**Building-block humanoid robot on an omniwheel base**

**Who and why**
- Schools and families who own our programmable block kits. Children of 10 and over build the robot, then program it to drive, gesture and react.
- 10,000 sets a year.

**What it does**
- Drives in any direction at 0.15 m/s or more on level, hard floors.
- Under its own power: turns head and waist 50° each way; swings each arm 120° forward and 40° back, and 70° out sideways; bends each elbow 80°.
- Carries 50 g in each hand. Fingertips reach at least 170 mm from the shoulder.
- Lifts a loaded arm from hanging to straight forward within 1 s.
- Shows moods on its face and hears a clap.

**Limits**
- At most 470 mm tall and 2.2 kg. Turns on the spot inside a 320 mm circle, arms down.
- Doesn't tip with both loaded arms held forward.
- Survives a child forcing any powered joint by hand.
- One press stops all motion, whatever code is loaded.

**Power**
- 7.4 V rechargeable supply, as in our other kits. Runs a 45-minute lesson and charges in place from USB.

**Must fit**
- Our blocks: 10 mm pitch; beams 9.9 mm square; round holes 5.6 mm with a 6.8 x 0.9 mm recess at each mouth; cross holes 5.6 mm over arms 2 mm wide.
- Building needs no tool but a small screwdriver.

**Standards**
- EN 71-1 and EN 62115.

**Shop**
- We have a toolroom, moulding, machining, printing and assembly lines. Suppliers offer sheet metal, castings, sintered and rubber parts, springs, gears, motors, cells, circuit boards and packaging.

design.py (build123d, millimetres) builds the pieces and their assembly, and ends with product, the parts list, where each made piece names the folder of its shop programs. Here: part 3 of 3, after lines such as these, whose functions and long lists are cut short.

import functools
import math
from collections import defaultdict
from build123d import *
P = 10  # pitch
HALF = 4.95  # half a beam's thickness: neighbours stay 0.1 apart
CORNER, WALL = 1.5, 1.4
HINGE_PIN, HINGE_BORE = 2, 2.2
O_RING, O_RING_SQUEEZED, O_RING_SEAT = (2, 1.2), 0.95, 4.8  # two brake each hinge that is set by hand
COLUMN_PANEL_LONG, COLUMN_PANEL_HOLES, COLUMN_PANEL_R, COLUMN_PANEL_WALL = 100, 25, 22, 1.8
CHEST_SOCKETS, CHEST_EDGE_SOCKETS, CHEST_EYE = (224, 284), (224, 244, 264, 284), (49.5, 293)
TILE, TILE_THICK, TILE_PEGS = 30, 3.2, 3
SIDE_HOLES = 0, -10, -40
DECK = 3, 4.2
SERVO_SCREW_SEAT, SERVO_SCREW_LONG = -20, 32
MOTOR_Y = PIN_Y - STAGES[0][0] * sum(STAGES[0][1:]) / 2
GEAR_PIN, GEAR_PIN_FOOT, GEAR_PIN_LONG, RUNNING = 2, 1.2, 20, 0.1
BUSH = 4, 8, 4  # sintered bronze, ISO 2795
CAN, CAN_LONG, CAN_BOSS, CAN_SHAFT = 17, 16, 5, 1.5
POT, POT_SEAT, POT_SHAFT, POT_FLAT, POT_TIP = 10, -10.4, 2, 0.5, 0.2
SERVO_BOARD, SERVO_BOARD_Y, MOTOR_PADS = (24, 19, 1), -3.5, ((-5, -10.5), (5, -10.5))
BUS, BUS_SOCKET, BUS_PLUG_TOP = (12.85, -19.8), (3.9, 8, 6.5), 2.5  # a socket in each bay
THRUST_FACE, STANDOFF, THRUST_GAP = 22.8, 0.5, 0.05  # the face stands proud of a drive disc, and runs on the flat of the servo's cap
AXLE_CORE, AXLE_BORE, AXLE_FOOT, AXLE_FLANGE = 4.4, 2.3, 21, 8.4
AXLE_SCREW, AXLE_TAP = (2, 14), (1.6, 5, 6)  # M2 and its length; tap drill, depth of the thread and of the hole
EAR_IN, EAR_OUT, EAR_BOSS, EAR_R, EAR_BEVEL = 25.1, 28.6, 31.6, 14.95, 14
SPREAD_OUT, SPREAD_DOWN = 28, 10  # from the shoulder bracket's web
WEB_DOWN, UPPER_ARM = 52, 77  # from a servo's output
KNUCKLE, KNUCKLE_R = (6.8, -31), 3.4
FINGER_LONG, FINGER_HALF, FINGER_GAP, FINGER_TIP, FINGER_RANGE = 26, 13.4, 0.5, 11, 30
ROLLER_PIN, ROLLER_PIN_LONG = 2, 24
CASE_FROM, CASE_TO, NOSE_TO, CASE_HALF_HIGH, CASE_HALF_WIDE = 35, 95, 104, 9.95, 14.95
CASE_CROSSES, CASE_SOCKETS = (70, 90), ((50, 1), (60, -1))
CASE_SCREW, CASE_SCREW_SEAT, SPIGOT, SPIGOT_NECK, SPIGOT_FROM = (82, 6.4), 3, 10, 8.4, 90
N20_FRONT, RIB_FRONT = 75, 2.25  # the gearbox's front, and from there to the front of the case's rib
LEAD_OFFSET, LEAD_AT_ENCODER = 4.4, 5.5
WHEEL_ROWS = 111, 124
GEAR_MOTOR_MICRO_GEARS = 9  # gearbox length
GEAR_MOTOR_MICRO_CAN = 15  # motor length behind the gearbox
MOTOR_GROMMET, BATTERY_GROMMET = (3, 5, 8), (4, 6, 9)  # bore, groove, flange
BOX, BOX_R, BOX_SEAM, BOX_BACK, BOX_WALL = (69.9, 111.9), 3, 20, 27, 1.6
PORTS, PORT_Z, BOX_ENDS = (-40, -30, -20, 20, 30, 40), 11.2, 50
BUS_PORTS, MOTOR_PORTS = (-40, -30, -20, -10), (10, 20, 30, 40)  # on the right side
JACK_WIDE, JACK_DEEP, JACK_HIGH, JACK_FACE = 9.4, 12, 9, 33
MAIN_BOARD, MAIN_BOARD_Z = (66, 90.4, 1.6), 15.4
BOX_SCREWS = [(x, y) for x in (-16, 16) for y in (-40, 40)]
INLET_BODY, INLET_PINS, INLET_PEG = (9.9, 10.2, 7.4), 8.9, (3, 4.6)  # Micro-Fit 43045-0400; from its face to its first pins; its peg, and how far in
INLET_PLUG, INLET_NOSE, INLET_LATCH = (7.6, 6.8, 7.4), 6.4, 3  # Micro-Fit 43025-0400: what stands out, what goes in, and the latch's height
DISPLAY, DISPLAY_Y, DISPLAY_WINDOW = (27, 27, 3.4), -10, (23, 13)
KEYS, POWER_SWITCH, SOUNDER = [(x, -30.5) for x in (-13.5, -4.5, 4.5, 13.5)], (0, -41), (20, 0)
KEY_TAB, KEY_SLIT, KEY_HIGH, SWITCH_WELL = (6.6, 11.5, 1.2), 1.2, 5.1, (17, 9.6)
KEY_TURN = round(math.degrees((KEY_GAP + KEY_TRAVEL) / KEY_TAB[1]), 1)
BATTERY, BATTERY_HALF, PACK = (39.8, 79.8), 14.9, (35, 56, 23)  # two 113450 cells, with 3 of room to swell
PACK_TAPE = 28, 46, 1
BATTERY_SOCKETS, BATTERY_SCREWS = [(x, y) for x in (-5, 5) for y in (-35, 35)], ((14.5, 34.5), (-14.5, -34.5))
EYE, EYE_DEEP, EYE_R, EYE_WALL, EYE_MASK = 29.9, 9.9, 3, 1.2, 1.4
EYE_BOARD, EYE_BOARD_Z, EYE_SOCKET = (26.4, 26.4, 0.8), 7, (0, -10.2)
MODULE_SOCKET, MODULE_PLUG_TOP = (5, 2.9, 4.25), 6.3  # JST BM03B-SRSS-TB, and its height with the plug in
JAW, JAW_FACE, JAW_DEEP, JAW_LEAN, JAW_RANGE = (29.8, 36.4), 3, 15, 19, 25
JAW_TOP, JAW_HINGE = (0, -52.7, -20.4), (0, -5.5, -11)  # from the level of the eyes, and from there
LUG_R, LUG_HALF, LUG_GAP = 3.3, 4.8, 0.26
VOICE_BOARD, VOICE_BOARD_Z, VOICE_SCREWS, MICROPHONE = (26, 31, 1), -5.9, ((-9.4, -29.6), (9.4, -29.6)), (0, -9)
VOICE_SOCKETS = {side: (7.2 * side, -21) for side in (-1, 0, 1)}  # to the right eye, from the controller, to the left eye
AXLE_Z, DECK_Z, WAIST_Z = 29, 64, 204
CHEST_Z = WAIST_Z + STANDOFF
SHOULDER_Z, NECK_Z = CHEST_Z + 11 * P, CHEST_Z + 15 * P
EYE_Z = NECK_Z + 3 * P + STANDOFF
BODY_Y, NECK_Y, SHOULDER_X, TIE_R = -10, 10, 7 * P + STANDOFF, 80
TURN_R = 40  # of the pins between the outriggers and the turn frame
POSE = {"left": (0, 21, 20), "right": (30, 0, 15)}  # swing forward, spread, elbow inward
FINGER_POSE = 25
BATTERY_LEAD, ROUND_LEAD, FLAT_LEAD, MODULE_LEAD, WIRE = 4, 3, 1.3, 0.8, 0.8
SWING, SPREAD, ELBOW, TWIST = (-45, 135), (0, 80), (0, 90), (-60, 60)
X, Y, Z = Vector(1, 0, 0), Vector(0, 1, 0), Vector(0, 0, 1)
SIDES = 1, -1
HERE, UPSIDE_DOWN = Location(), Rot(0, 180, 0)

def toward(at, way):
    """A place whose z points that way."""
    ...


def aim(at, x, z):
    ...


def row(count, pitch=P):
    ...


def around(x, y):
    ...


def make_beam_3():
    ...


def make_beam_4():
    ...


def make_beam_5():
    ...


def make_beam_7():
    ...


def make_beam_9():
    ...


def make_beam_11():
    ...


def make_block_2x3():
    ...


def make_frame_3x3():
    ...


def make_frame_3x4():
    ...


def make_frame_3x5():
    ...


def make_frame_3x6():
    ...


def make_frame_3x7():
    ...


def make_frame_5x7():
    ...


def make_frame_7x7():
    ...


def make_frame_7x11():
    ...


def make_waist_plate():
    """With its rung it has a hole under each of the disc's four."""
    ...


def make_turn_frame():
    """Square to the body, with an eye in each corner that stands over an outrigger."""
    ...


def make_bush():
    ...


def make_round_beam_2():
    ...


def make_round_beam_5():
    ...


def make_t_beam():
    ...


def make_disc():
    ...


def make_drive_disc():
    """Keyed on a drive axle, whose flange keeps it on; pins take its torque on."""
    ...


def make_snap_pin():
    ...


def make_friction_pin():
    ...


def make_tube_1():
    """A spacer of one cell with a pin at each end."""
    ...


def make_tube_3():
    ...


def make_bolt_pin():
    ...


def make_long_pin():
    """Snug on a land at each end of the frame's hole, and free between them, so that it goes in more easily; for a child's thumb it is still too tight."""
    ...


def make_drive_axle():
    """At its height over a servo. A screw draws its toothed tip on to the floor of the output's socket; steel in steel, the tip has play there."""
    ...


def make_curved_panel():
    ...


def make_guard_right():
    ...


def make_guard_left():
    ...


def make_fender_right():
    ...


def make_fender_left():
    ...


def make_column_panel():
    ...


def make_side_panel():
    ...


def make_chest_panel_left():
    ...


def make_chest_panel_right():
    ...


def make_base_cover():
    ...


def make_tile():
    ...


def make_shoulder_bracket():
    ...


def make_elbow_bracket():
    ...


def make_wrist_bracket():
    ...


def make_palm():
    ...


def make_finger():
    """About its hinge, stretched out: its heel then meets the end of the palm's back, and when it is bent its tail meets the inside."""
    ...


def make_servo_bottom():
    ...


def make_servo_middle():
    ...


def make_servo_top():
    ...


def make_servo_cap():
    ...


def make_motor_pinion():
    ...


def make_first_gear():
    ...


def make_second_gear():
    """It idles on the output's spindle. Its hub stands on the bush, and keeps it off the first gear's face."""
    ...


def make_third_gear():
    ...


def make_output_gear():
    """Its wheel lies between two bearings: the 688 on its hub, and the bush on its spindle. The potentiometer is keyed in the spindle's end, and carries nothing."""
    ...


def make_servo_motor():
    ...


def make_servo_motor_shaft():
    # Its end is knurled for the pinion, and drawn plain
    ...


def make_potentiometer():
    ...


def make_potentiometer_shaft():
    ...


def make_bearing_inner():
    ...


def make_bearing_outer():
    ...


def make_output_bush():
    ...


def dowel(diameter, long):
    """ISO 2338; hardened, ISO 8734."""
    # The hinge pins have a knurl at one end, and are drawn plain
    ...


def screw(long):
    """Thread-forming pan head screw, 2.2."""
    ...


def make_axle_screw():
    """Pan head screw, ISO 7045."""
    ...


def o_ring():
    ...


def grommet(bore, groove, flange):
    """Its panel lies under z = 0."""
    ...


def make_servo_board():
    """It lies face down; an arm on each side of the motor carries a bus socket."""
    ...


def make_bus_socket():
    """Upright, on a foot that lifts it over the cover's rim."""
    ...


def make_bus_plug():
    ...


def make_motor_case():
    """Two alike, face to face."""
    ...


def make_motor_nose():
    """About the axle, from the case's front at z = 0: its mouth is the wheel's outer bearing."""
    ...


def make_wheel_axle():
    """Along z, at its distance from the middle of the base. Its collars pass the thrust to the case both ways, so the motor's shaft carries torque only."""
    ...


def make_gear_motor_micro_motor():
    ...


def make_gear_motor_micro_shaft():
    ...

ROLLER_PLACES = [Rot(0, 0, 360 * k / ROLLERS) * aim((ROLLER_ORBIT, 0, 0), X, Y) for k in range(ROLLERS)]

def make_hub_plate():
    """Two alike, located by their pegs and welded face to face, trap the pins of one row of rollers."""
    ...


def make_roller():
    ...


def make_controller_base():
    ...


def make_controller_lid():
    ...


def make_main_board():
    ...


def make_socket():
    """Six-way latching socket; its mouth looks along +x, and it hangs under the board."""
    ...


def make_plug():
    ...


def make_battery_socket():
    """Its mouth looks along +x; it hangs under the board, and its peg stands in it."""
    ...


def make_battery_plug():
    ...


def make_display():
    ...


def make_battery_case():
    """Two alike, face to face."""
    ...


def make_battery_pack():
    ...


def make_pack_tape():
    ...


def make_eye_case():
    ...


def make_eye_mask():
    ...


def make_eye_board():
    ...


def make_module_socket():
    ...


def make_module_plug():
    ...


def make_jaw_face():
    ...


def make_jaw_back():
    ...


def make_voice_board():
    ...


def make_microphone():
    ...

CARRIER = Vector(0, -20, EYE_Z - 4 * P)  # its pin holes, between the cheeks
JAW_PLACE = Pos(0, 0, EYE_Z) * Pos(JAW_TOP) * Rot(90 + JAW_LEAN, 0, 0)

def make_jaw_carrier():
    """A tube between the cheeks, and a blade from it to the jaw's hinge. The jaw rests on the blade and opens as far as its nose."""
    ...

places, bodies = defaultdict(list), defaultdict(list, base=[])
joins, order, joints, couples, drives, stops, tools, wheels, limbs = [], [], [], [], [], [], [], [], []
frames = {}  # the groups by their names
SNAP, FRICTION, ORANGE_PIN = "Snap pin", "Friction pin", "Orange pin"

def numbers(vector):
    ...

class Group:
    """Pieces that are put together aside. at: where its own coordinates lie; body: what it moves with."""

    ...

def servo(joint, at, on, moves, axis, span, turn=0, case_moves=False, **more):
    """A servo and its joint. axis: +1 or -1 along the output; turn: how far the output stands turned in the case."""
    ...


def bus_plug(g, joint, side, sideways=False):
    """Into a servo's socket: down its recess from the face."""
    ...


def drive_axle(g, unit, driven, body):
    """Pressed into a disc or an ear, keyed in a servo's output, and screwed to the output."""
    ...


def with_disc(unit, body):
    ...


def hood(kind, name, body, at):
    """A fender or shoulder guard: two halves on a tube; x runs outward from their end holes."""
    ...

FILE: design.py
def roller_row(wheel, side, at, axle):
    g = Group(f"{wheel} {side} row", wheel, at)
    lower, rollers = g.put("Hub plate", Rot(180, 0, 0)), []
    for k, place in enumerate(ROLLER_PLACES, 1):
        name = f"{wheel} {side} roller {k}"
        roller = Group(f"{name} on its pin", wheel, at * place)
        roller.put("Roller pin", Pos(0, 0, -ROLLER_PIN_LONG / 2))
        rollers.append(roller.put("Roller", way=Z, travel=ROLLER_PIN_LONG, body=name))
        roller.hinge(name, wheel, name, (0, 0, 0), Z)
        g.take(roller, Z)
    g.put("Hub plate", way=Z, weld=[lower], press=[axle])  # by ultrasound; the ridge that melts is not drawn
    joins.append([lower, axle, "press"])
    return g, rollers


def outrigger(k):
    at, wheel = Rot(0, 0, 90 * k - 135), f"wheel {k}"
    motor = Group(f"motor {k}", "base", at * Pos(0, 0, AXLE_Z))
    halves = [motor.put("Motor case", aim((0, 0, 0), X, Y))]
    drive = Group(f"drive {k}", "base", motor.at * aim((0, 0, 0), Z, X))
    can, shaft = drive.copy("Gearmotor", Pos(0, 0, N20_FRONT)), drive.copy("Gearmotor shaft", Pos(0, 0, N20_FRONT), wheel)
    drive.step([can, shaft])
    axle = drive.put("Wheel axle", way=Z, body=wheel, press=[shaft])
    drive.put("Motor nose", Pos(0, 0, CASE_TO) * Rot(0, 0, 90), Z, travel=45)
    motor.take(drive, -Y, travel=32)
    motor.put("Grommet", toward((CASE_FROM, 0, LEAD_OFFSET), -X), -Y)
    halves.append(motor.put("Motor case", aim((0, 0, 0), X, -Y), -Y, travel=16))
    for s in SIDES:
        motor.screws("Case screw", [(CASE_SCREW[0], s * CASE_SCREW_SEAT, -s * CASE_SCREW[1])], s * Y, 24)
    motor.hinge(wheel, "base", wheel, (0, 0, 0), X)
    drives.append({"joint": wheel, "by": [can, shaft], "rated": 0.045, "peak": 0.17, "speed": 360})

    g = Group(f"outrigger {k}", "base", at)
    low, high = AXLE_Z - 1.5 * P, AXLE_Z + 1.5 * P
    sockets_of = lambda up: [((x, -up * side * P, AXLE_Z + up * P), halves[up * side > 0]) for x, side in CASE_SOCKETS]
    floor = g.put("Frame 3x7", Pos(7 * P, 0, low))
    g.take(motor, Z, [(SNAP, middle, floor, half) for middle, half in sockets_of(-1)])
    roof = g.put("Frame 3x6", Pos(6.5 * P, 0, high), Z, [(SNAP, middle, half) for middle, half in sockets_of(1)])
    for s in SIDES:
        g.put("Beam 4", aim((TIE_R, s * 2 * P, AXLE_Z), Z, Y), s * Y, [(ORANGE_PIN, (TIE_R, s * 1.5 * P, z), other) for z, other in ((low, floor), (high, roof))])
    seat = g.put("Block 2x3", Pos(TIE_R + P / 2, 0, high + P), Z, [(SNAP, (TIE_R + P, s * P, high + P / 2), roof) for s in SIDES])
    tyres = []
    for side, r, x in zip(("inner", "outer"), WHEEL_ROWS, (Z, Y)):
        rollers, copies = roller_row(wheel, side, at * aim((r, 0, AXLE_Z), x, X), axle)
        g.take(rollers, X, travel=30)
        tyres += copies
    wheels.append([wheel, *tyres])
    fender, right, left = hood("Fender", f"fender {k}", "base", at * Pos(TIE_R, 0, DECK_Z))
    g.take(fender, Z, [(FRICTION, (TIE_R, y, DECK_Z - P / 2), seat, half) for y, half in ((-P, right), (P, left))])
    return g, floor, roof


def base():
    g = Group("chassis", "base")
    hub, roofs = g.put("Frame 7x7", Pos(0, 0, AXLE_Z - 1.5 * P) * Rot(0, 0, 45)), []
    for k in (1, 2, 3, 4):
        leg, floor, roof = outrigger(k)
        g.take(leg, Vector(leg.way(X)), [(FRICTION, leg.point(CASE_FROM, y, AXLE_Z - 1.5 * P), hub, floor) for y in row(3)])
        roofs.append((SNAP, leg.point(TURN_R, 0, DECK_Z - 1.5 * P), roof))
    level = DECK_Z - P
    g.turn = g.put("Turn frame", Pos(0, 0, level), Z, roofs, travel=32)
    for out in (-Y, X, Y, -X):
        across, up = Z.cross(out), lambda z: Z * z
        tee = g.put("T beam", aim(out * 5 * P + up(level), across, out), out, [(FRICTION, out * 4.5 * P + across * s * P + up(level), g.turn) for s in SIDES], travel=70)
        g.put("Base cover", aim(out * 5.5 * P + up(level - 1.5 * P), across, out), out, [(SNAP, out * 5.5 * P + up(level - z), tee) for z in (P, 2 * P)], travel=70)
    for s in SIDES:
        g.put("Beam 5", Pos(0, s * 4 * P, DECK_Z), Z, [(SNAP, (x, s * 4 * P, DECK_Z - P / 2), g.turn) for x in (-2 * P, 2 * P)])
    return g


def battery(at):
    g = Group("battery", "base", at)
    halves = [g.put("Battery case")]
    floor = BATTERY_HALF - WALL
    tape = g.put("Pack tape", Pos(0, 0, floor - PACK_TAPE[2] / 2), -Z, travel=16, glue=halves[:1])
    g.put("Battery pack", Pos(0, 0, floor - PACK_TAPE[2] - PACK[2] / 2), -Z, travel=28, glue=[tape])
    g.put("Battery grommet", toward((0, -BATTERY[1] / 2 - 0.05, 0), -Y), -Z)
    halves.append(g.put("Battery case", Rot(0, 180, 0), -Z, travel=16))
    for s in SIDES:
        g.screws("Case screw", [(s * x, y, s * CASE_SCREW_SEAT) for x, y in BATTERY_SCREWS], s * Z, 24)
    return g, halves


INLET = Rot(0, 0, 180) * Pos(JACK_FACE, 0, MAIN_BOARD_Z - INLET_BODY[2] / 2)


def controller(at):
    g, card = Group("controller", "base", at), Group("main board", "base", at)
    g.shell = g.put("Controller base")
    pcb = card.put("Main board", Pos(0, 0, MAIN_BOARD_Z))
    mouths = [Rot(0, 0, turn) * Pos(JACK_FACE, y, PORT_Z) for turn, ports in ((180, BUS_PORTS + MOTOR_PORTS), (0, PORTS)) for y in ports]
    jacks = [card.copy("Socket", mouth) for mouth in mouths]
    card.step(jacks, -Z)
    joins.extend([jack, pcb, "solder"] for jack in jacks)
    inlet = card.put("Battery socket", INLET, -Z, solder=[pcb])
    card.put("Display", Pos(0, DISPLAY_Y, MAIN_BOARD_Z + MAIN_BOARD[2]), Z, solder=[pcb])
    g.take(card, Z, travel=16)
    lid, (width, long, thick) = g.put("Controller lid", way=Z), KEY_TAB
    for k, (x, y) in enumerate(KEYS, 1):
        box = [[x - width / 2 - 0.3, y - width / 2 - 0.3, BOX_SEAM], [x + width / 2 + 0.3, y + long, BOX_BACK + 1]]
        limbs.append({"name": f"key {k}", "of": lid, "box": box, "at": g.point(x, y + long, BOX_BACK - thick / 2), "axis": g.way(X), "range": [0, KEY_TURN]})
    g.screws("Lid screw", [(x, y, MAIN_BOARD_Z + MAIN_BOARD[2] + 4.8) for x, y in BOX_SCREWS], Z, 22)
    g.plugs = [("Plug", *pair) for pair in zip(mouths[: -len(PORTS)], jacks)] + [("Battery plug", INLET, inlet)]
    return g


def column():
    """Two walls of two frames each, with the battery, the front frames and the waist plate between them."""
    g, walls = Group("column", "base"), {}
    lower_z, upper_z, front = DECK_Z + 3 * P, DECK_Z + 10 * P, BODY_Y - 2 * P
    middle = upper_z - 2.5 * P
    for s in SIDES:
        wall = Group(f"column wall {s}", "base")
        lower = wall.put("Frame 5x7", aim((s * 2 * P, BODY_Y, lower_z), Y, X))
        upper = wall.put("Frame 5x7", aim((s * 2 * P, BODY_Y, upper_z), Y, X), Z, [(FRICTION, (s * 2 * P, BODY_Y + y, lower_z + 3.5 * P), lower) for y in (-P, 0)])
        walls[s] = wall, lower, upper
    (right, right_lower, right_upper), (left, left_lower, left_upper) = walls[-1], walls[1]
    g.take(right)
    between = (
        ("Frame 3x4", aim((0, front, middle - 2 * P), X, -Y), [(front, middle - 3.5 * P), (front, middle - 1.5 * P)]),
        ("Frame 3x4", aim((0, front, middle + 2 * P), X, -Y), [(front, middle + 1.5 * P), (front, middle + 3.5 * P)]),
        ("Orange beam", Pos(0, front, WAIST_Z - 2 * P), [(front, WAIST_Z - 2 * P)]),
        ("Waist plate", Pos(0, BODY_Y, WAIST_Z - P), [(BODY_Y - P, WAIST_Z - P), (BODY_Y + 2 * P, WAIST_Z - P)]),
    )
    inside, across = [], []
    for piece, at, cells in between:
        low = cells[0][1] < middle
        inside.append(g.put(piece, at, X, [(FRICTION, (-1.5 * P, *cell), right_lower if low else right_upper) for cell in cells]))
        across += [(FRICTION, (1.5 * P, *cell), inside[-1], left_lower if low else left_upper) for cell in cells]
    g.take(left, X, across)
    low_front, high_front, _, g.waist_plate = inside

    # The battery hangs on two pins, between the front frames and the controller's rack. With the rack and those pins off, it comes out at the back
    pack, halves = battery(aim((0, BODY_Y + P / 2, lower_z + P / 2), Y, X))
    g.take(pack, Y, travel=44)
    for s, half in zip(SIDES, halves):
        g.bolts("Long pin", [(s * (2 * P + HALF), BODY_Y + P, upper_z - 3 * P)], s * X, press=[walls[s][2], half])

    g.feet = []
    for s, (_, lower, upper) in walls.items():
        foot = g.put("Beam 9", aim((s * 3 * P, 0, DECK_Z), Y, Z), s * X, [(SNAP, (s * 2.5 * P, BODY_Y + y, DECK_Z), lower) for y in (-P, 2 * P)])
        g.feet += [((s * 3 * P, y, DECK_Z - P / 2), foot) for y in (-4 * P, 4 * P)]
        for z, wall in ((lower_z, lower), (upper_z, upper)):
            g.put("Side panel", aim((s * 2.5 * P, BODY_Y - P, z), Y, s * X), s * X, [(SNAP, (s * 2.5 * P, BODY_Y - P, z), wall)])
    face = front - P / 2
    for s in SIDES:
        g.put("Column panel", aim((0, face, middle), s * X, -Y), -Y, [(SNAP, (s * P, face, middle + z), other) for z, other in ((-COLUMN_PANEL_HOLES, low_front), (COLUMN_PANEL_HOLES, high_front))], travel=22)
    g.put("Round beam 5", aim((0, front - P, middle + P / 2), Z, -Y), -Y, [(SNAP, (0, face, middle + z), other) for z, other in ((-P / 2, low_front), (P / 2, high_front))])
    g.put("Round beam 2", aim((0, front - P, middle - 3 * P), Z, -Y), -Y, [(FRICTION, (0, face, middle - 3.5 * P), low_front)])
    g.put("Bush", toward((0, front - P, middle + 3.5 * P), -Y), -Y, [(SNAP, (0, face, middle + 3.5 * P), high_front)])

    back, centre = BODY_Y + 2.5 * P, middle - P / 2
    rack = g.put("Frame 7x11", aim((0, back + P / 2, centre), X, Y), Y, [(FRICTION, (s * 2 * P, back, centre + z), walls[s][1 + (z > 0)]) for s in SIDES for z in (-BOX_ENDS, BOX_ENDS)])
    box = controller(aim((0, back + P, centre), X, Y))
    g.take(box, Y, [(SNAP, (x, back + P, centre + z), rack, box.shell) for x in (-P, P) for z in (-BOX_ENDS, BOX_ENDS)])
    return g


def chest():
    g = Group("chest", "chest")
    front_y, back_y, low = BODY_Y - 2 * P, BODY_Y + 2 * P, SHOULDER_Z - 4 * P
    front = g.put("Frame 7x11", aim((0, front_y, CHEST_Z + 5 * P), X, Y))
    waist = servo("waist", Pos(0, 0, CHEST_Z + 3 * P) * UPSIDE_DOWN, "base", "chest", -1, TWIST, case_moves=True)
    g.waist_disc = with_disc(waist, "base")
    tie = waist.put("Beam 7", Pos(0, front_y + P, -3 * P), -Z, [(SNAP, (s * P, front_y + P, -2.5 * P), waist.bottom) for s in SIDES])
    g.take(waist, Y, [(SNAP, (s * 3 * P, front_y + P / 2, low - P), front, tie) for s in SIDES], travel=24)
    g.bolts("Long pin", [(s * P, front_y, CHEST_Z - HALF) for s in SIDES], -Z, press=[front, waist.top])

    back, uprights, g.discs, across = Group("back", "chest"), {}, {}, []
    for s, side in zip(SIDES, POSE):
        swing = POSE[side][0]
        at = aim((s * 3 * P, BODY_Y, SHOULDER_Z), s * Y, s * X)
        shoulder = servo(f"{side} swing", at, "chest", f"{side} shoulder", -s, [a - swing for a in SWING], -s * swing)
        g.discs[side] = with_disc(shoulder, f"{side} shoulder")
        for bay_side in SIDES:  # the frame will cover these, so their leads go in now and hang free
            bus_plug(shoulder, f"{side} swing", bay_side)
        g.take(shoulder, Y, [(SNAP, (s * 3 * P, front_y + P / 2, z), front, shoulder.middle) for z in (low, SHOULDER_Z - P)])
        across += [(SNAP, (s * 3 * P, back_y - P / 2, z), shoulder.middle, s) for z in (low, SHOULDER_Z)]
    upright = lambda s: aim((s * 3 * P, back_y, SHOULDER_Z - 5 * P), Z, Y)
    uprights[-1] = back.put("Beam 11", upright(-1))
    yoke = back.put("Beam 5", Pos(0, back_y, SHOULDER_Z - P), X, [(FRICTION, (-2.5 * P, back_y, SHOULDER_Z - P), uprights[-1])])
    uprights[1] = back.put("Beam 11", upright(1), X, [(FRICTION, (2.5 * P, back_y, SHOULDER_Z - P), yoke)])
    across = [(*pin, uprights[s]) for *pin, s in across]
    for s in SIDES:
        sill = back.put("Beam 4", aim((s * 3 * P, BODY_Y + P / 2, CHEST_Z), Y, X), -Z, [(FRICTION, (s * 3 * P, back_y, CHEST_Z + P / 2), uprights[s])])
        across.append((FRICTION, (s * 3 * P, front_y + P / 2, CHEST_Z), front, sill))
    post = back.put("Frame 3x3", aim((0, NECK_Y, SHOULDER_Z + P), Z, Y), Z, [(FRICTION, (s * P, NECK_Y, SHOULDER_Z - P / 2), yoke) for s in SIDES])
    g.neck = back.put("Grey disc", Pos(0, NECK_Y, NECK_Z - P), Z, [(FRICTION, (s * P, NECK_Y, NECK_Z - 1.5 * P), post) for s in SIDES])
    g.take(back, Y, across, travel=50)
    g.put("Curved panel", Pos(-2 * P, front_y, SHOULDER_Z) * Rot(0, 0, -90), Z, [(FRICTION, (s * 2 * P, front_y, SHOULDER_Z - P / 2), front) for s in SIDES], travel=22)

    for name, out, holders in (("breastplate", -Y, {1: front, -1: front}), ("backplate", Y, uprights)):
        plates = Group(name, "chest", aim(Y * BODY_Y + out * 2.5 * P + Z * STANDOFF, Z.cross(out), out))
        right, pins = plates.put("Chest panel right"), []
        for near, far in zip(CHEST_EDGE_SOCKETS[::2], CHEST_EDGE_SOCKETS[1::2]):
            centre = WAIST_Z + 3 * P + 5 * P * len(pins)
            strip = plates.put("Round beam 5", aim((0, centre, 1.5 * P), Y, X), X, [(FRICTION, (-P / 2, near, 1.5 * P), right)])
            pins.append((FRICTION, (P / 2, far, 1.5 * P), strip))
        left = plates.put("Chest panel left", HERE, X, pins)
        middles = [(plates.point(s * 3 * P, z, 0), panel) for s, panel in ((1, left), (-1, right)) for z in CHEST_SOCKETS]
        g.take(plates, out, [(FRICTION, middle, holders[1 if middle[0] > 0 else -1], panel) for middle, panel in middles], travel=20)
    return g


def bolt(g, bracket, unit, front, rear):
    """Headed pins through a bracket's ears into the holes of a servo; front, rear: (x, z) each."""
    for s, holes, cover in ((-1, front, unit.bottom), (1, rear, unit.top)):
        g.bolts("Bolt pin", [(x, s * EAR_BOSS, z) for x, z in holes], s * Y, press=[bracket], snap=[cover])


def axles(g, bracket, unit, x, z):
    """The drive axle through the rear ear, and a bolt pin in the servo's idler hole that the front ear turns on."""
    drive_axle(g, unit, bracket, g.body)
    g.bolts("Bolt pin", [(x, -EAR_BOSS, z)], -Y, unit.body, snap=[unit.bottom])

def arm(s, side):
    swing, spread, bend = POSE[side]
    shoulder_at = Pos(0, BODY_Y, SHOULDER_Z) * Rot(-swing, 0, 0)
    spread_at = (s * (SHOULDER_X + SPREAD_OUT), 0, -SPREAD_DOWN)
    upper_at = shoulder_at * Pos(spread_at) * Rot(0, -s * spread, 0)
    fore_at = upper_at * Pos(0, 0, -UPPER_ARM) * Rot(0, s * bend, 0)
    outward, hanging = Rot(0, 0, 90 - 90 * s), aim((0, 0, 0), -X, Y)
    shoulder, upper, fore = (Group(f"{side} {link}", f"{side} {link}", at) for link, at in (("shoulder", shoulder_at), ("upper arm", upper_at), ("forearm", fore_at)))
    spreader = servo(f"{side} spread", upper_at * hanging, shoulder.body, upper.body, -s, [a - spread for a in SPREAD], s * spread, case_moves=True)
    # The program spreads or lifts an arm before it bends it far, or the hand would meet the body
    elbow = servo(f"{side} elbow", fore_at * hanging, upper.body, fore.body, s, [a - bend for a in ELBOW], -s * bend, case_moves=True)

    hand = Group(f"{side} hand", fore.body, fore_at * Pos(0, 0, -WEB_DOWN - P / 2) * outward)
    joint, knuckle = f"{side} finger", (KNUCKLE[0], 0, KNUCKLE[1])
    palm = hand.put("Palm")
    claw = Group(joint, joint, hand.at * Pos(knuckle) * Rot(0, FINGER_POSE, 0))
    finger, rings = claw.put("Finger"), claw.brakes((0, 0, 0), Y, FINGER_HALF + FINGER_GAP)
    hand.take(claw, -X, travel=30)
    hand.put("Finger pin", toward(knuckle, Y) * Pos(0, 0, -1.5 * P), Y, travel=34, press=[palm])
    hand.hinge(joint, fore.body, joint, knuckle, Y, range=[-FINGER_POSE, FINGER_RANGE - FINGER_POSE], holds_by=[rings[0], palm])
    stops.extend({"joint": joint, "at": a - FINGER_POSE, "between": [finger, palm]} for a in (0, FINGER_RANGE))
    tools.append({"on": palm, "at": hand.point(0, 0, -40), "payload_kg": 0.05})

    fore.take(elbow)
    wrist = fore.put("Wrist bracket", Pos(0, 0, -WEB_DOWN), -Z, travel=32)
    bolt(fore, wrist, elbow, *[[(x, -3 * P) for x in (-P, P)]] * 2)
    fore.take(hand, -Z)
    joins.append([palm, wrist, "press"])

    upper.take(spreader)
    link = upper.put("Elbow bracket", aim((0, 0, -WEB_DOWN), X, -Z), -Z, travel=20)
    bolt(upper, link, spreader, [(0, -4 * P)], [(x, -4 * P) for x in (-P, P)])
    upper.take(fore, -Z, travel=36)
    axles(upper, link, elbow, 0, -UPPER_ARM)
    bus_plug(upper, f"{side} spread", -s)
    bus_plug(upper, f"{side} elbow", -s, sideways=True)
    for z in (-4 * P, -UPPER_ARM):
        upper.put("Tile", aim((0, -EAR_BOSS, z - TILE_PEGS), X, -Y), -Y, press=[link])

    shoulder.yoke = shoulder.put("Shoulder bracket", outward * aim((SHOULDER_X, 0, 0), Z, X))
    shoulder.take(upper, s * X, travel=36)
    axles(shoulder, shoulder.yoke, spreader, spread_at[0], spread_at[2])
    guard, right, left = hood("Guard", f"{side} guard", shoulder.body, shoulder_at * outward * Pos(SHOULDER_X, 0, 2 * P))
    shoulder.take(guard, Z, [(FRICTION, (s * SHOULDER_X, s * y, 1.5 * P), shoulder.yoke, half) for y, half in ((-P, right), (P, left))])
    return shoulder


def eye(name, at):
    g, card = Group(name, "head", at), Group(f"{name} board", "head", at)
    case = g.put("Eye case")
    pcb = card.put("Eye board", Pos(0, 0, EYE_BOARD_Z + EYE_BOARD[2]) * UPSIDE_DOWN)
    mouth = Pos(*EYE_SOCKET, EYE_BOARD_Z) * UPSIDE_DOWN
    jack = card.put("Module socket", mouth, -Z, solder=[pcb])
    g.take(card, Z)
    g.put("Eye mask", Pos(0, 0, EYE_DEEP - EYE_MASK), Z, press=[case])
    g.put("Module plug", mouth, -Z, press=[jack])
    return g, case


def jaw():
    g, card = Group("voice module", "jaw", JAW_PLACE), Group("voice board", "jaw", JAW_PLACE)
    top = VOICE_BOARD_Z + VOICE_BOARD[2]
    back = g.put("Jaw back")
    pcb = card.put("Voice board", Pos(0, 0, top) * UPSIDE_DOWN)
    card.put("Microphone", Pos(*MICROPHONE, top), Z, solder=[pcb])
    mouths = [Pos(*place, VOICE_BOARD_Z) * UPSIDE_DOWN for place in VOICE_SOCKETS.values()]
    jacks = [card.put("Module socket", mouth, -Z, solder=[pcb]) for mouth in mouths]
    g.take(card, Z)
    g.screws("Board screw", [(x, y, top) for x, y in VOICE_SCREWS], Z, 12)
    g.put("Jaw face", way=Z, press=[back])
    for mouth, jack in zip(mouths, jacks):
        g.put("Module plug", mouth, -Z, press=[jack])
    return g, back


def head():
    g = Group("head", "head")
    front, rear, lower, upper = BODY_Y - 2 * P, BODY_Y + 2 * P, {}, {}
    neck = servo("neck", Pos(0, NECK_Y, EYE_Z) * UPSIDE_DOWN, "chest", "head", -1, TWIST, case_moves=True)
    g.neck_disc = with_disc(neck, "chest")
    bus_plug(neck, "neck", 1)  # the frame will cover it, so its lead goes in now and hangs free
    g.take(neck)
    for s in SIDES:
        lower[s] = g.put("White frame", Pos(s * 3 * P, BODY_Y, EYE_Z), s * X, [(FRICTION, (s * 1.5 * P, NECK_Y + y, EYE_Z), neck.middle) for y in SIDE_HOLES[1:]])
        upper[s] = g.put("White frame", Pos(s * 3 * P, BODY_Y, EYE_Z + P), Z, [(SNAP, (s * 4 * P, y, EYE_Z + P / 2), lower[s]) for y in (front, rear)])

    crown, level = Group("crown", "head"), EYE_Z + 2 * P
    halves = {1: crown.put("Curved panel", Pos(2 * P, front, level))}
    tube = crown.put("Crown tube", toward((0, front, level + P), X), -X, press=[halves[1]])
    halves[-1] = crown.put("Curved panel", Pos(-2 * P, rear, level) * Rot(0, 0, 180), -X, press=[tube])
    g.take(crown, Z, [(SNAP, (s * 4 * P, y, level - P / 2), upper[s], halves[s]) for s in SIDES for y in (front + P, rear - P)])

    chin, level = Group("chin", "head"), EYE_Z - 2 * P
    carrier = chin.put("Jaw carrier", Pos(CARRIER))
    mouth, back = jaw()
    rings = chin.brakes(mouth.point(*JAW_HINGE), X, LUG_HALF + LUG_GAP)
    chin.take(mouth, Vector(mouth.way(Z)))
    chin.put("Jaw pin", JAW_PLACE * toward(JAW_HINGE, X) * Pos(0, 0, -1.4 * P), X, travel=32, body="jaw", press=[back])
    mouth.hinge("jaw", "head", "jaw", JAW_HINGE, -X, range=[0, JAW_RANGE], holds_by=[rings[0], back])
    stops.extend({"joint": "jaw", "at": a, "between": [back, carrier]} for a in (0, JAW_RANGE))
    for s in SIDES:
        cheek = chin.put("Curved panel", aim((s * 2 * P, front if s > 0 else rear, level), -Z, s * X), s * X, [(FRICTION, (s * 1.5 * P, CARRIER.Y, CARRIER.Z), carrier)])
        for piece, y in (("White tube", front), ("Grey tube", rear)):
            chin.put(piece, Pos(s * 3 * P, y, level + P), Z, press=[cheek, lower[s]])
    g.take(chin, -Z, travel=24)
    for s, side in zip(SIDES, POSE):
        module, case = eye(f"{side} eye", aim((s * 2.5 * P, front - P / 2, EYE_Z), X, -Y))
        g.take(module, -Y)
        joins.append([case, upper[s], "press"])
    return g


def robot():
    g = Group("robot", "base")
    chassis, stand, trunk = base(), column(), chest()
    g.take(chassis)
    g.take(stand, Z, [(SNAP, middle, chassis.turn, foot) for middle, foot in stand.feet], travel=24)
    g.take(trunk, Z, [(SNAP, (x, y, WAIST_Z - P / 2), stand.waist_plate, trunk.waist_disc) for x, y in around(0, 0)])
    top = head()
    g.take(top, Z, [(SNAP, (0, NECK_Y + s * P, NECK_Z - P / 2), trunk.neck, top.neck_disc) for s in SIDES], travel=24, body="chest")
    for s, side in zip(SIDES, POSE):
        limb = arm(s, side)
        g.take(limb, s * X, [(SNAP, limb.point(s * (SHOULDER_X - P / 2), 0, z), trunk.discs[side], limb.yoke) for z in (-P, P)], body=limb.body)
        bus_plug(g, f"{side} spread", s)
    # The groups have come with free leads, and are only now wired to each other; the battery is plugged in last
    for s in SIDES:
        bus_plug(g, "waist", s, sideways=True)
    for piece, mouth, jack in frames["controller"].plugs:
        g.plug(piece, mouth, jack, [-2 * P * X], frames["controller"])
    order.extend(g.steps)


# Cables


def via(name, *corners):
    """Corners of a cable's way, in the coordinates of a group."""
    return [(frames[name].body, Vector(frames[name].point(*corner))) for corner in corners]


def lead(diameter, *legs, finish="black rubber"):
    """Straight from corner to corner, with each corner rounded to five diameters."""
    owners, corners = zip(*[corner for leg in legs for corner in leg])
    runs = [b - a for a, b in zip(corners, corners[1:])]
    turns = [0, *[math.tan(math.radians(a.get_angle(b)) / 2) for a, b in zip(runs, runs[1:])], 0]
    room = [run.length / (a + b) for run, a, b in zip(runs, turns, turns[1:])]
    through = [(owners[0], corners[0], runs[0])]
    for k in range(1, len(runs)):
        reach = turns[k] * min(room[k - 1], room[k], 5 * diameter)
        through += [(owners[k], corners[k] - runs[k - 1].normalized() * reach, runs[k - 1]), (owners[k], corners[k] + runs[k].normalized() * reach, runs[k])]
    through.append((owners[-1], corners[-1], runs[-1]))
    apart = [point for point, last in zip(through, [None, *through]) if not last or (point[1] - last[1]).length > 0.2]
    return {"d": diameter, "finish": finish, "through": [[body, numbers(place), numbers(way.normalized())] for body, place, way in apart]}


def plug(port, out):
    """From the back of a plug in the controller, that far out."""
    return via("controller", *[(-JACK_FACE - 9 - x, port, PORT_Z + 0.6) for x in (0, out)])


def bay(joint, side, end):
    """From a servo's plug along its recess."""
    return via(f"{joint} servo", *[(side * BUS[0], BUS[1], z) for z in (BUS_PLUG_TOP, end)])


def base_leads():
    """They rise behind the column, run side by side under the controller, and up its right side."""
    under, level = DECK_Z + 9.5, AXLE_Z + LEAD_OFFSET
    encoder = N20_FRONT - GEAR_MOTOR_MICRO_GEARS - GEAR_MOTOR_MICRO_CAN - 3
    inside = (encoder, 0, LEAD_AT_ENCODER), (encoder - 5, 0, LEAD_AT_ENCODER), (encoder - 9, 0, LEAD_OFFSET)
    lanes = {"battery": 19.2, **dict(zip((1, 2, 3, 4), (27.7 + y for y in row(4, 3.4))))}
    rise_to = lambda x, lane, end: via("chassis", (x, lane, under), (end[1][1].X, lane, under)) + end[::-1]
    leads = []
    for (k, x, out), port in zip(((1, 7, 21), (2, 14, 17.5), (3, -13, 14), (4, -6, 10.5)), MOTOR_PORTS):
        foot = via("chassis", (x, -abs(x), level), (x, lanes[k], level)) if k in (1, 4) else via(f"motor {k}", (11, 0, LEAD_OFFSET))
        leads.append(lead(ROUND_LEAD, via(f"motor {k}", *inside), foot, rise_to(x, lanes[k], plug(port, out))))
    inlet = via("controller", *[(INLET * Pos(INLET_PLUG[0] + x, 0)).position for x in (0, 27)])
    loop = via("chassis", *[(0, y, DECK_Z - 2 * P) for y in (BODY_Y + P / 2, lanes["battery"])])
    return leads + [lead(BATTERY_LEAD, via("battery", (0, -PACK[1] / 2, 0)), loop, rise_to(0, lanes["battery"], inlet), finish="red rubber")]


def into_chest(k, height):
    """Up from the controller, in a slack loop over its top, and in under the backplate; k: its port, and its place in the bundle."""
    top, x = WAIST_Z - 12.4 + 1.6 * k, -6 - 4 * k
    start = plug(BUS_PORTS[k], 6 + 2 * k)
    corner = start[1][1]
    return start + via("chassis", (corner.X, corner.Y, top), (-22, 56, top)) + via("chest", (2, 48, top), (x, 20, top), (x, 20, height))


def arm_leads(s, side, k):
    swing, spread, elbow = (f"{side} {joint}" for joint in ("swing", "spread", "elbow"))
    height, outer = SHOULDER_Z - 51, s * BUS[0]
    trunk = via("chest", (s * 21, 17, height - 8), (s * 21, 2, height), (s * 41, -6, height), (s * 41, -29, height), (s * 41, -29, SHOULDER_Z + BUS[1] - 9))
    loop = via(f"{side} shoulder", (s * 60, 26, -38), (s * 60, 46, -18), (s * 78, 44, -14))
    down = via(f"{side} upper arm", (outer, 36, 2 * P - UPPER_ARM), (outer, 44, P / 2 - UPPER_ARM))
    return [
        lead(FLAT_LEAD, into_chest(k, height - 26), trunk, bay(swing, -s, 11)[::-1]),
        lead(FLAT_LEAD, bay(swing, s, 30), loop, bay(spread, s, 42)[::-1]),
        lead(FLAT_LEAD, bay(spread, -s, 36), down, bay(elbow, -s, 38)[::-1]),
    ]


def voice_plug(side):
    """From a plug of the voice module down the jaw's back."""
    x, y = VOICE_SOCKETS[side]
    return via("voice module", (x, y, VOICE_BOARD_Z - MODULE_PLUG_TOP), (x, y, -16.3), (x, y - 15, -16.3))


def eye_lead(s, side):
    """From the voice module under the jaw's carrier, up inside the cheek, and past its tube to the eye."""
    level, chin = EYE_Z + EYE_SOCKET[1], NECK_Z - 2
    way = via("head", (s * 7, -13, NECK_Z - 17), (s * 8, -9, chin - 3), (s * 21, -4, chin), (s * 21, -14, level), (s * 20, -28, level))
    return lead(MODULE_LEAD, voice_plug(s), way, via(f"{side} eye", *[(*EYE_SOCKET, z) for z in (-1.2, EYE_BOARD_Z - MODULE_PLUG_TOP)]))


def head_leads():
    """Between the shoulder servos, and in a slack loop over the collar."""
    collar = NECK_Z - 21
    waist = via("chest", (-20, -14, 224)) + bay("waist", 1, 11)[::-1]
    neck = via("chest", (21, -12, 226), (19, -8, 264), (2, -8, 264), (2, -8, collar), (-26, -4, collar)) + via("head", (-24, -16, collar + 1))
    modules = via("chest", (-2, 2, 264), (-2, -18, 280), (-2, -18, collar), (28, -18, collar)) + via("head", (26, -6, collar + 1), (10, -12, collar + 2), (0, -13, collar + 2))
    return [
        lead(FLAT_LEAD, into_chest(3, 224), waist),
        lead(FLAT_LEAD, bay("waist", -1, 8), neck, bay("neck", 1, 48)[::-1]),
        lead(MODULE_LEAD, into_chest(1, 264), modules, voice_plug(0)[::-1]),
        *[eye_lead(s, side) for s, side in zip(SIDES, POSE)],
    ]


def motor_wires():
    """In each servo, from the motor's terminals to its board."""
    level = DECK[0] - CAN_LONG - 1.2
    return [
        lead(WIRE, via(name, (x, MOTOR_Y + 4.8, level), (x, y, level), (x, y, POT_SEAT - SERVO_BOARD[2])), finish=finish)
        for name in frames if name.endswith("servo")
        for (x, y), finish in zip(MOTOR_PADS, ("red rubber", "black rubber"))
    ]


def wiring():
    return base_leads() + arm_leads(1, "left", 0) + arm_leads(-1, "right", 2) + head_leads() + motor_wires()


WHITE, GREY, DARK, BLACK, ORANGE, BLUE = (f"{colour} plastic" for colour in ("#f1f1f4", "#85878a", "#4d4e50", "#2c2c2e", "#f5901e", "#2aa9de"))
POM, NYLON, GEAR_STEEL = "acetal (POM)", "PA6-GF30", "alloy steel 42CrMo4"
SERVO_MOTOR = "brushed DC servo motor 17 x 16, 7.4 V, 12500 rpm, stall 4.4 mN m at 0.9 A, knurled shaft"
SERVO_POT = "servo potentiometer 5k linear, 300 degrees of track, turns endlessly without stops, 2 mm plastic D shaft"
GEARMOTOR = "micro metal gear motor N20, 6 V, 60 rpm, encoder"


def moulded(folder, finish, material="ABS"):
    return {"folder": folder, "material": material, "finish": finish}


def unit(name, material, finish, grams):
    return {"bought": name, "material": material, "finish": finish, "grams": grams}


def copies(name, piece):
    return [place * piece for place in places[name]]


if __name__ == "__main__":
    robot()
    shared_friction_pin, shared_tube_1 = make_friction_pin(), make_tube_1()
    assembly = Compound(children=[
        *copies("Orange beam", make_beam_3()),  # Orange beam
        *copies("Beam 4", make_beam_4()),  # Beam 4
        *copies("Beam 5", make_beam_5()),  # Beam 5
        *copies("Beam 7", make_beam_7()),  # Beam 7
        *copies("Beam 9", make_beam_9()),  # Beam 9
        *copies("Beam 11", make_beam_11()),  # Beam 11
        *copies("Block 2x3", make_block_2x3()),  # Block 2x3
        *copies("Frame 3x3", make_frame_3x3()),  # Frame 3x3
        *copies("Frame 3x4", make_frame_3x4()),  # Frame 3x4
        *copies("White frame", make_frame_3x5()),  # White frame
        *copies("Frame 3x6", make_frame_3x6()),  # Frame 3x6
        *copies("Frame 3x7", make_frame_3x7()),  # Frame 3x7
        *copies("Frame 5x7", make_frame_5x7()),  # Frame 5x7
        *copies("Frame 7x7", make_frame_7x7()),  # Frame 7x7
        *copies("Frame 7x11", make_frame_7x11()),  # Frame 7x11
        *copies("Turn frame", make_turn_frame()),  # Turn frame
        *copies("Waist plate", make_waist_plate()),  # Waist plate
        *copies("Bush", make_bush()),  # Bush
        *copies("Round beam 2", make_round_beam_2()),  # Round beam 2
        *copies("Round beam 5", make_round_beam_5()),  # Round beam 5
        *copies("T beam", make_t_beam()),  # T beam
        *copies("Blue disc", make_drive_disc()),  # Blue disc
        *copies("Grey disc", make_disc()),  # Grey disc
        *copies("Snap pin", make_snap_pin()),  # Snap pin
        *copies("Friction pin", shared_friction_pin),  # Friction pin
        *copies("Orange pin", shared_friction_pin),  # Orange pin
        *copies("Bolt pin", make_bolt_pin()),  # Bolt pin
        *copies("Long pin", make_long_pin()),  # Long pin
        *copies("White tube", shared_tube_1),  # White tube
        *copies("Grey tube", shared_tube_1),  # Grey tube
        *copies("Crown tube", make_tube_3()),  # Crown tube
        *copies("Drive axle", make_drive_axle()),  # Drive axle
        *copies("Curved panel", make_curved_panel()),  # Curved panel
        *copies("Guard left", make_guard_left()),  # Guard left
        *copies("Guard right", make_guard_right()),  # Guard right
        *copies("Fender left", make_fender_left()),  # Fender left
        *copies("Fender right", make_fender_right()),  # Fender right
        *copies("Column panel", make_column_panel()),  # Column panel
        *copies("Side panel", make_side_panel()),  # Side panel
        *copies("Chest panel left", make_chest_panel_left()),  # Chest panel left
        *copies("Chest panel right", make_chest_panel_right()),  # Chest panel right
        *copies("Base cover", make_base_cover()),  # Base cover
        *copies("Tile", make_tile()),  # Tile
        *copies("Shoulder bracket", make_shoulder_bracket()),  # Shoulder bracket
        *copies("Elbow bracket", make_elbow_bracket()),  # Elbow bracket
        *copies("Wrist bracket", make_wrist_bracket()),  # Wrist bracket
        *copies("Palm", make_palm()),  # Palm
        *copies("Finger", make_finger()),  # Finger
        *copies("Servo bottom", make_servo_bottom()),  # Servo bottom
        *copies("Servo middle", make_servo_middle()),  # Servo middle
        *copies("Servo top", make_servo_top()),  # Servo top
        *copies("Servo cap", make_servo_cap()),  # Servo cap
        *copies("Motor pinion", make_motor_pinion()),  # Motor pinion
        *copies("First gear", make_first_gear()),  # First gear
        *copies("Second gear", make_second_gear()),  # Second gear
        *copies("Third gear", make_third_gear()),  # Third gear
        *copies("Output gear", make_output_gear()),  # Output gear
        *copies("Servo board", make_servo_board()),  # Servo board
        *copies("Motor case", make_motor_case()),  # Motor case
        *copies("Motor nose", make_motor_nose()),  # Motor nose
        *copies("Wheel axle", make_wheel_axle()),  # Wheel axle
        *copies("Hub plate", make_hub_plate()),  # Hub plate
        *copies("Roller", make_roller()),  # Roller
        *copies("Controller base", make_controller_base()),  # Controller base
        *copies("Controller lid", make_controller_lid()),  # Controller lid
        *copies("Main board", make_main_board()),  # Main board
        *copies("Battery case", make_battery_case()),  # Battery case
        *copies("Eye case", make_eye_case()),  # Eye case
        *copies("Eye mask", make_eye_mask()),  # Eye mask
        *copies("Eye board", make_eye_board()),  # Eye board
        *copies("Jaw face", make_jaw_face()),  # Jaw face
        *copies("Jaw back", make_jaw_back()),  # Jaw back
        *copies("Jaw carrier", make_jaw_carrier()),  # Jaw carrier
        *copies("Voice board", make_voice_board()),  # Voice board
        *copies("Servo motor", make_servo_motor()),  # Servo motor
        *copies("Servo motor shaft", make_servo_motor_shaft()),  # Servo motor shaft
        *copies("Potentiometer", make_potentiometer()),  # Potentiometer
        *copies("Potentiometer shaft", make_potentiometer_shaft()),  # Potentiometer shaft
        *copies("Bearing inner ring", make_bearing_inner()),  # Bearing inner ring
        *copies("Bearing outer ring", make_bearing_outer()),  # Bearing outer ring
        *copies("Output bush", make_output_bush()),  # Output bush
        *copies("Gear pin", dowel(GEAR_PIN, GEAR_PIN_LONG)),  # Gear pin
        *copies("Roller pin", dowel(ROLLER_PIN, ROLLER_PIN_LONG)),  # Roller pin
        *copies("Finger pin", dowel(HINGE_PIN, 3 * P)),  # Finger pin
        *copies("Jaw pin", dowel(HINGE_PIN, 2.8 * P)),  # Jaw pin
        *copies("O-ring", o_ring()),  # O-ring
        *copies("Grommet", grommet(*MOTOR_GROMMET)),  # Grommet
        *copies("Battery grommet", grommet(*BATTERY_GROMMET)),  # Battery grommet
        *copies("Axle screw", make_axle_screw()),  # Axle screw
        *copies("Servo screw", screw(SERVO_SCREW_LONG)),  # Servo screw
        *copies("Lid screw", screw(13)),  # Lid screw
        *copies("Case screw", screw(9.5)),  # Case screw
        *copies("Board screw", screw(6.5)),  # Board screw
        *copies("Gearmotor", make_gear_motor_micro_motor()),  # Gearmotor
        *copies("Gearmotor shaft", make_gear_motor_micro_shaft()),  # Gearmotor shaft
        *copies("Socket", make_socket()),  # Socket
        *copies("Plug", make_plug()),  # Plug
        *copies("Bus socket", make_bus_socket()),  # Bus socket
        *copies("Bus plug", make_bus_plug()),  # Bus plug
        *copies("Module socket", make_module_socket()),  # Module socket
        *copies("Module plug", make_module_plug()),  # Module plug
        *copies("Battery socket", make_battery_socket()),  # Battery socket
        *copies("Battery plug", make_battery_plug()),  # Battery plug
        *copies("Display", make_display()),  # Display
        *copies("Battery pack", make_battery_pack()),  # Battery pack
        *copies("Pack tape", make_pack_tape()),  # Pack tape
        *copies("Microphone", make_microphone()),  # Microphone
    ])

    product = {
        "name": "Building-block humanoid robot on an omniwheel base",
        "yearly": 10000,
        "pieces": {
            "Orange beam": moulded("beam_3", ORANGE),
            "Beam 4": moulded("beam_4", GREY),
            "Beam 5": moulded("beam_5", GREY),
            "Beam 7": moulded("beam_7", GREY),
            "Beam 9": moulded("beam_9", GREY),
            "Beam 11": moulded("beam_11", GREY),
            "Block 2x3": moulded("block_2x3", GREY),
            "Frame 3x3": moulded("frame_3x3", GREY),
            "Frame 3x4": moulded("frame_3x4", GREY),
            "White frame": moulded("frame_3x5", WHITE),
            "Frame 3x6": moulded("frame_3x6", GREY),
            "Frame 3x7": moulded("frame_3x7", GREY),
            "Frame 5x7": moulded("frame_5x7", GREY),
            "Frame 7x7": moulded("frame_7x7", GREY),
            "Frame 7x11": moulded("frame_7x11", GREY),
            "Turn frame": moulded("turn_frame", GREY),
            "Waist plate": moulded("waist_plate", WHITE),
            "Bush": moulded("bush", GREY),
            "Round beam 2": moulded("round_beam_2", GREY),
            "Round beam 5": moulded("round_beam_5", WHITE),
            "T beam": moulded("t_beam", GREY),
            "Blue disc": moulded("drive_disc", BLUE, POM),
            "Grey disc": moulded("disc", DARK),
            "Snap pin": moulded("snap_pin", BLACK, POM),
            "Friction pin": moulded("friction_pin", DARK, POM),
            "Orange pin": moulded("friction_pin", ORANGE, POM),
            "Bolt pin": moulded("bolt_pin", BLACK, POM),
            "Long pin": moulded("long_pin", BLACK, POM),
            "White tube": moulded("tube_1", WHITE, POM),
            "Grey tube": moulded("tube_1", GREY, POM),
            "Crown tube": moulded("tube_3", WHITE, POM),
            "Drive axle": moulded("drive_axle", "steel", GEAR_STEEL),
            "Curved panel": moulded("curved_panel", WHITE),
            "Guard left": moulded("guard_left", WHITE),
            "Guard right": moulded("guard_right", WHITE),
            "Fender left": moulded("fender_left", WHITE),
            "Fender right": moulded("fender_right", WHITE),
            "Column panel": moulded("column_panel", WHITE),
            "Side panel": moulded("side_panel", WHITE),
            "Chest panel left": moulded("chest_panel_left", WHITE),
            "Chest panel right": moulded("chest_panel_right", WHITE),
            "Base cover": moulded("base_cover", BLACK),
            "Tile": moulded("tile", WHITE),
            "Shoulder bracket": moulded("shoulder_bracket", BLACK),
            "Elbow bracket": moulded("elbow_bracket", BLACK),
            "Wrist bracket": moulded("wrist_bracket", BLACK),
            "Palm": moulded("palm", BLACK),
            "Finger": moulded("finger", BLACK),
            "Servo bottom": moulded("servo_bottom", WHITE),
            "Servo middle": moulded("servo_middle", ORANGE),
            "Servo top": moulded("servo_top", WHITE),
            "Servo cap": moulded("servo_cap", ORANGE),
            "Motor pinion": {"folder": "motor_pinion", "material": "brass C360", "finish": "brass"},
            "First gear": moulded("first_gear", WHITE, POM),
            "Second gear": moulded("second_gear", WHITE, NYLON),
            "Third gear": moulded("third_gear", "steel", GEAR_STEEL),
            "Output gear": {**moulded("output_gear", "steel", GEAR_STEEL), "threads": [{"male": False, "d": AXLE_SCREW[0], "pitch": 0.4, "from": [0, 0, AXLE_FOOT], "to": [0, 0, AXLE_FOOT - AXLE_TAP[1]]}]},
            "Servo board": {"folder": "servo_board", "material": "FR4", "finish": "green"},
            "Motor case": moulded("motor_case", BLUE),
            "Motor nose": moulded("motor_nose", DARK, POM),
            "Wheel axle": moulded("wheel_axle", ORANGE, NYLON),
            "Hub plate": moulded("hub_plate", ORANGE),
            "Roller": moulded("roller", BLACK, "TPU"),
            "Controller base": moulded("controller_base", WHITE),
            "Controller lid": moulded("controller_lid", WHITE),
            "Main board": {"folder": "main_board", "material": "FR4", "finish": "green"},
            "Battery case": moulded("battery_case", ORANGE),
            "Eye case": moulded("eye_case", WHITE),
            "Eye mask": moulded("eye_mask", BLACK),
            "Eye board": {"folder": "eye_board", "material": "FR4", "finish": "green"},
            "Jaw face": moulded("jaw_face", ORANGE),
            "Jaw back": moulded("jaw_back", WHITE),
            "Jaw carrier": moulded("jaw_carrier", WHITE),
            "Voice board": {"folder": "voice_board", "material": "FR4", "finish": "green"},
            "Servo motor": unit(SERVO_MOTOR, "steel", "zinc steel", 13),
            "Servo motor shaft": unit(SERVO_MOTOR, "steel", "steel", 0.3),
            "Potentiometer": unit(SERVO_POT, "PBT", BLACK, 1.2),
            "Potentiometer shaft": unit(SERVO_POT, "PBT", BLACK, 0.05),
            "Bearing inner ring": {"bought": "BEARING 688"},
            "Bearing outer ring": {"bought": "BEARING 688"},
            "Output bush": unit("sintered bronze bush {} x {} x {}".format(*BUSH), "sintered bronze SINT-A50, oil-soaked", "bronze", 1),
            "Gear pin": unit(f"hardened and ground dowel pin {GEAR_PIN} m6 x {GEAR_PIN_LONG}, ISO 8734", "bearing steel 100Cr6, hardened", "steel", 0.49),
            "Roller pin": {"bought": f"ISO2338 {ROLLER_PIN}x{ROLLER_PIN_LONG}"},
            "Finger pin": unit("hinge pin 2 x 30, knurled at one end", "steel", "steel", 0.74),
            "Jaw pin": unit("hinge pin 2 x 28, knurled at one end", "steel", "steel", 0.69),
            "O-ring": {"bought": "ORING {}x{}".format(*O_RING)},
            "Grommet": unit("rubber grommet for a 5 mm hole, 5 x 3, 1.5 mm panel", "rubber", "black rubber", 0.19),
            "Battery grommet": unit("rubber grommet for a 6 mm hole, 6 x 4, 1.5 mm panel", "rubber", "black rubber", 0.23),
            "Axle screw": {"bought": "ISO7045 M{}x{}".format(*AXLE_SCREW)},
            "Servo screw": {"bought": f"TAPPING 2.2x{SERVO_SCREW_LONG}"},
            "Lid screw": {"bought": "TAPPING 2.2x13"},
            "Case screw": {"bought": "TAPPING 2.2x9.5"},
            "Board screw": {"bought": "TAPPING 2.2x6.5"},
            "Gearmotor": unit(GEARMOTOR, "steel", "zinc steel", 10.5),
            "Gearmotor shaft": unit(GEARMOTOR, "steel", "steel", 1.5),
            "Socket": unit("latching socket, 6 ways, 3.5 A, right angle, for a board", "PA66", GREY, 1),
            "Plug": unit("latching keyed plug, 6 ways, 3.5 A, crimped on its lead", "PC", BLACK, 1),
            "Bus socket": unit("keyed socket, 3 ways, 2 mm pitch, 4.7 A, upright, for a board", "PA66", WHITE, 0.2),
            "Bus plug": unit("keyed plug with friction lock, 3 ways, 2 mm pitch, 4.7 A, crimped on its lead", "PA66", WHITE, 0.3),
            "Module socket": unit("keyed socket JST BM03B-SRSS-TB, 3 ways, 1 mm pitch, 1 A, upright, for a board", "PA66", WHITE, 0.05),
            "Module plug": unit("keyed plug JST SHR-03V-S, 3 ways, 1 mm pitch, 1 A, crimped on its lead", "PA66", WHITE, 0.03),
            "Battery socket": unit("latching keyed socket Micro-Fit 43045-0400, 4 ways, 8.5 A, right angle, for a board", "LCP", BLACK, 1),
            "Battery plug": unit("latching keyed plug Micro-Fit 43025-0400, 4 ways, 8.5 A, crimped on its lead", "PA66", BLACK, 1),
            "Display": unit("OLED display module 0.96 inch, 128 x 64, I2C, 3.3 V", "glass", BLACK, 3.5),
            "Battery pack": unit("lithium polymer pack 2S 7.4 V 2200 mAh, 10 A, with protection board, balance lead and thermistor", "cells in foil", BLUE, 85),
            "Pack tape": unit("double-sided foam tape 28 x 46 x 1", "foam", WHITE, 0.2),
            "Microphone": unit("electret microphone 6 x 2.9 with two pins, 2 V 0.5 mA", "aluminium", "aluminium", 0.26),
        },
        "bodies": dict(bodies),
        "joins": joins,
        "joints": joints,
        "couples": couples,
        "stops": stops,
        "limbs": limbs,
        "drives": drives,
        "tools": tools,
        # All four wheels are driven, and the base runs any way; this is its run along one diagonal, with the other two wheels on their rollers
        "rolls": {"along": frames["outrigger 1"].way(Y), "wheels": wheels[::2]},
        # Battery rail: 7.4 V from the 2200 mAh pack (10 A, its own protection), by two AWG 18 cores and the Micro-Fit (8.5 A), an 8 A fuse and an AON6411 (2 milliohms)
        #   that the slide switch turns on. The peak is 8 x 0.67 + 4 x 0.39 + 0.3 = 7.2 A. Two AWG 26 cores in the same sleeve bring the cells' mid point and the thermistor.
        # Charging: from the USB socket, with the pack in place and plugged in; a BQ25887 takes 1.1 A at 5 V, balances the cells, and stops when they are too hot or cold.
        # Servo rail: 7.4 V, 5.4 A, straight from the battery rail, so that the servos can hold their joints after a stop.
        # Wheel rail: 7.4 V, 1.6 A, behind a second AON6411. A flip-flop works it: the start key sets it, and the stop key or switching on clears it,
        #   whatever the program does. While it is clear, a transistor holds the signal core of ports 1, 3 and 4 low, which the processor drives through a resistor;
        #   each servo's board then holds its joint where it is. The processor can stop the drives, but not start them.
        # Logic rail: 3.3 V, 2 A, from an AP63203 ahead of that switch, for the processor and the display; through a 0.5 A resettable fuse to the ports.
        # Ports: all have one pin-out (drive, a motor's second lead, ground, 3.3 V, two signals), and a port leaves open what it doesn't serve, so that a wrong plug does no harm.
        # Wheels: a DRV8231A each, limited to 0.39 A (the motor's stall current at 6 V, to which the program holds the mean voltage), and a 0.16 A resettable fuse for a blocked wheel;
        #   a six-core lead each to ports 5 to 8 carries motor and encoder. No brakes: the bridges short the motors.
        # Servos: on the board of each a DRV8231A limited to 0.67 A, a thermistor and the potentiometer; three-core AWG 24 flat leads, pin for pin, each chain on a 2 A resettable fuse:
        #   port 1 to the left swing, spread and elbow; port 3 to the right ones; port 4 to the waist and the neck.
        # Voice module and eyes: 3.3 V, 140 mA; a three-core AWG 30 flat lead from port 2 to the voice module, and one from there to each eye.
        "cables": wiring(),
        "order": order,
        "show": [
            {"move": {"roll": 150, "neck": 35}, "seconds": 1.2},
            {"move": {"waist": 30, "left swing": 80, "right swing": 50, "neck": 0}, "seconds": 1.2},
            {"move": {"left elbow": 35, "right elbow": 40, "right spread": 20}, "seconds": 0.8},
            {"move": {"waist": -30, "left swing": 110, "left spread": 45, "right spread": 65, "left elbow": -15, "right elbow": -10, "neck": -30}, "seconds": 1.4},
            {"move": {name: 0 for name in ("roll", "waist", "neck", *[f"{side} {joint}" for side in POSE for joint in ("swing", "spread", "elbow")])}, "seconds": 1.6},
        ],
        "spec": {"grams": 1815, "volts": 7.4},
    }
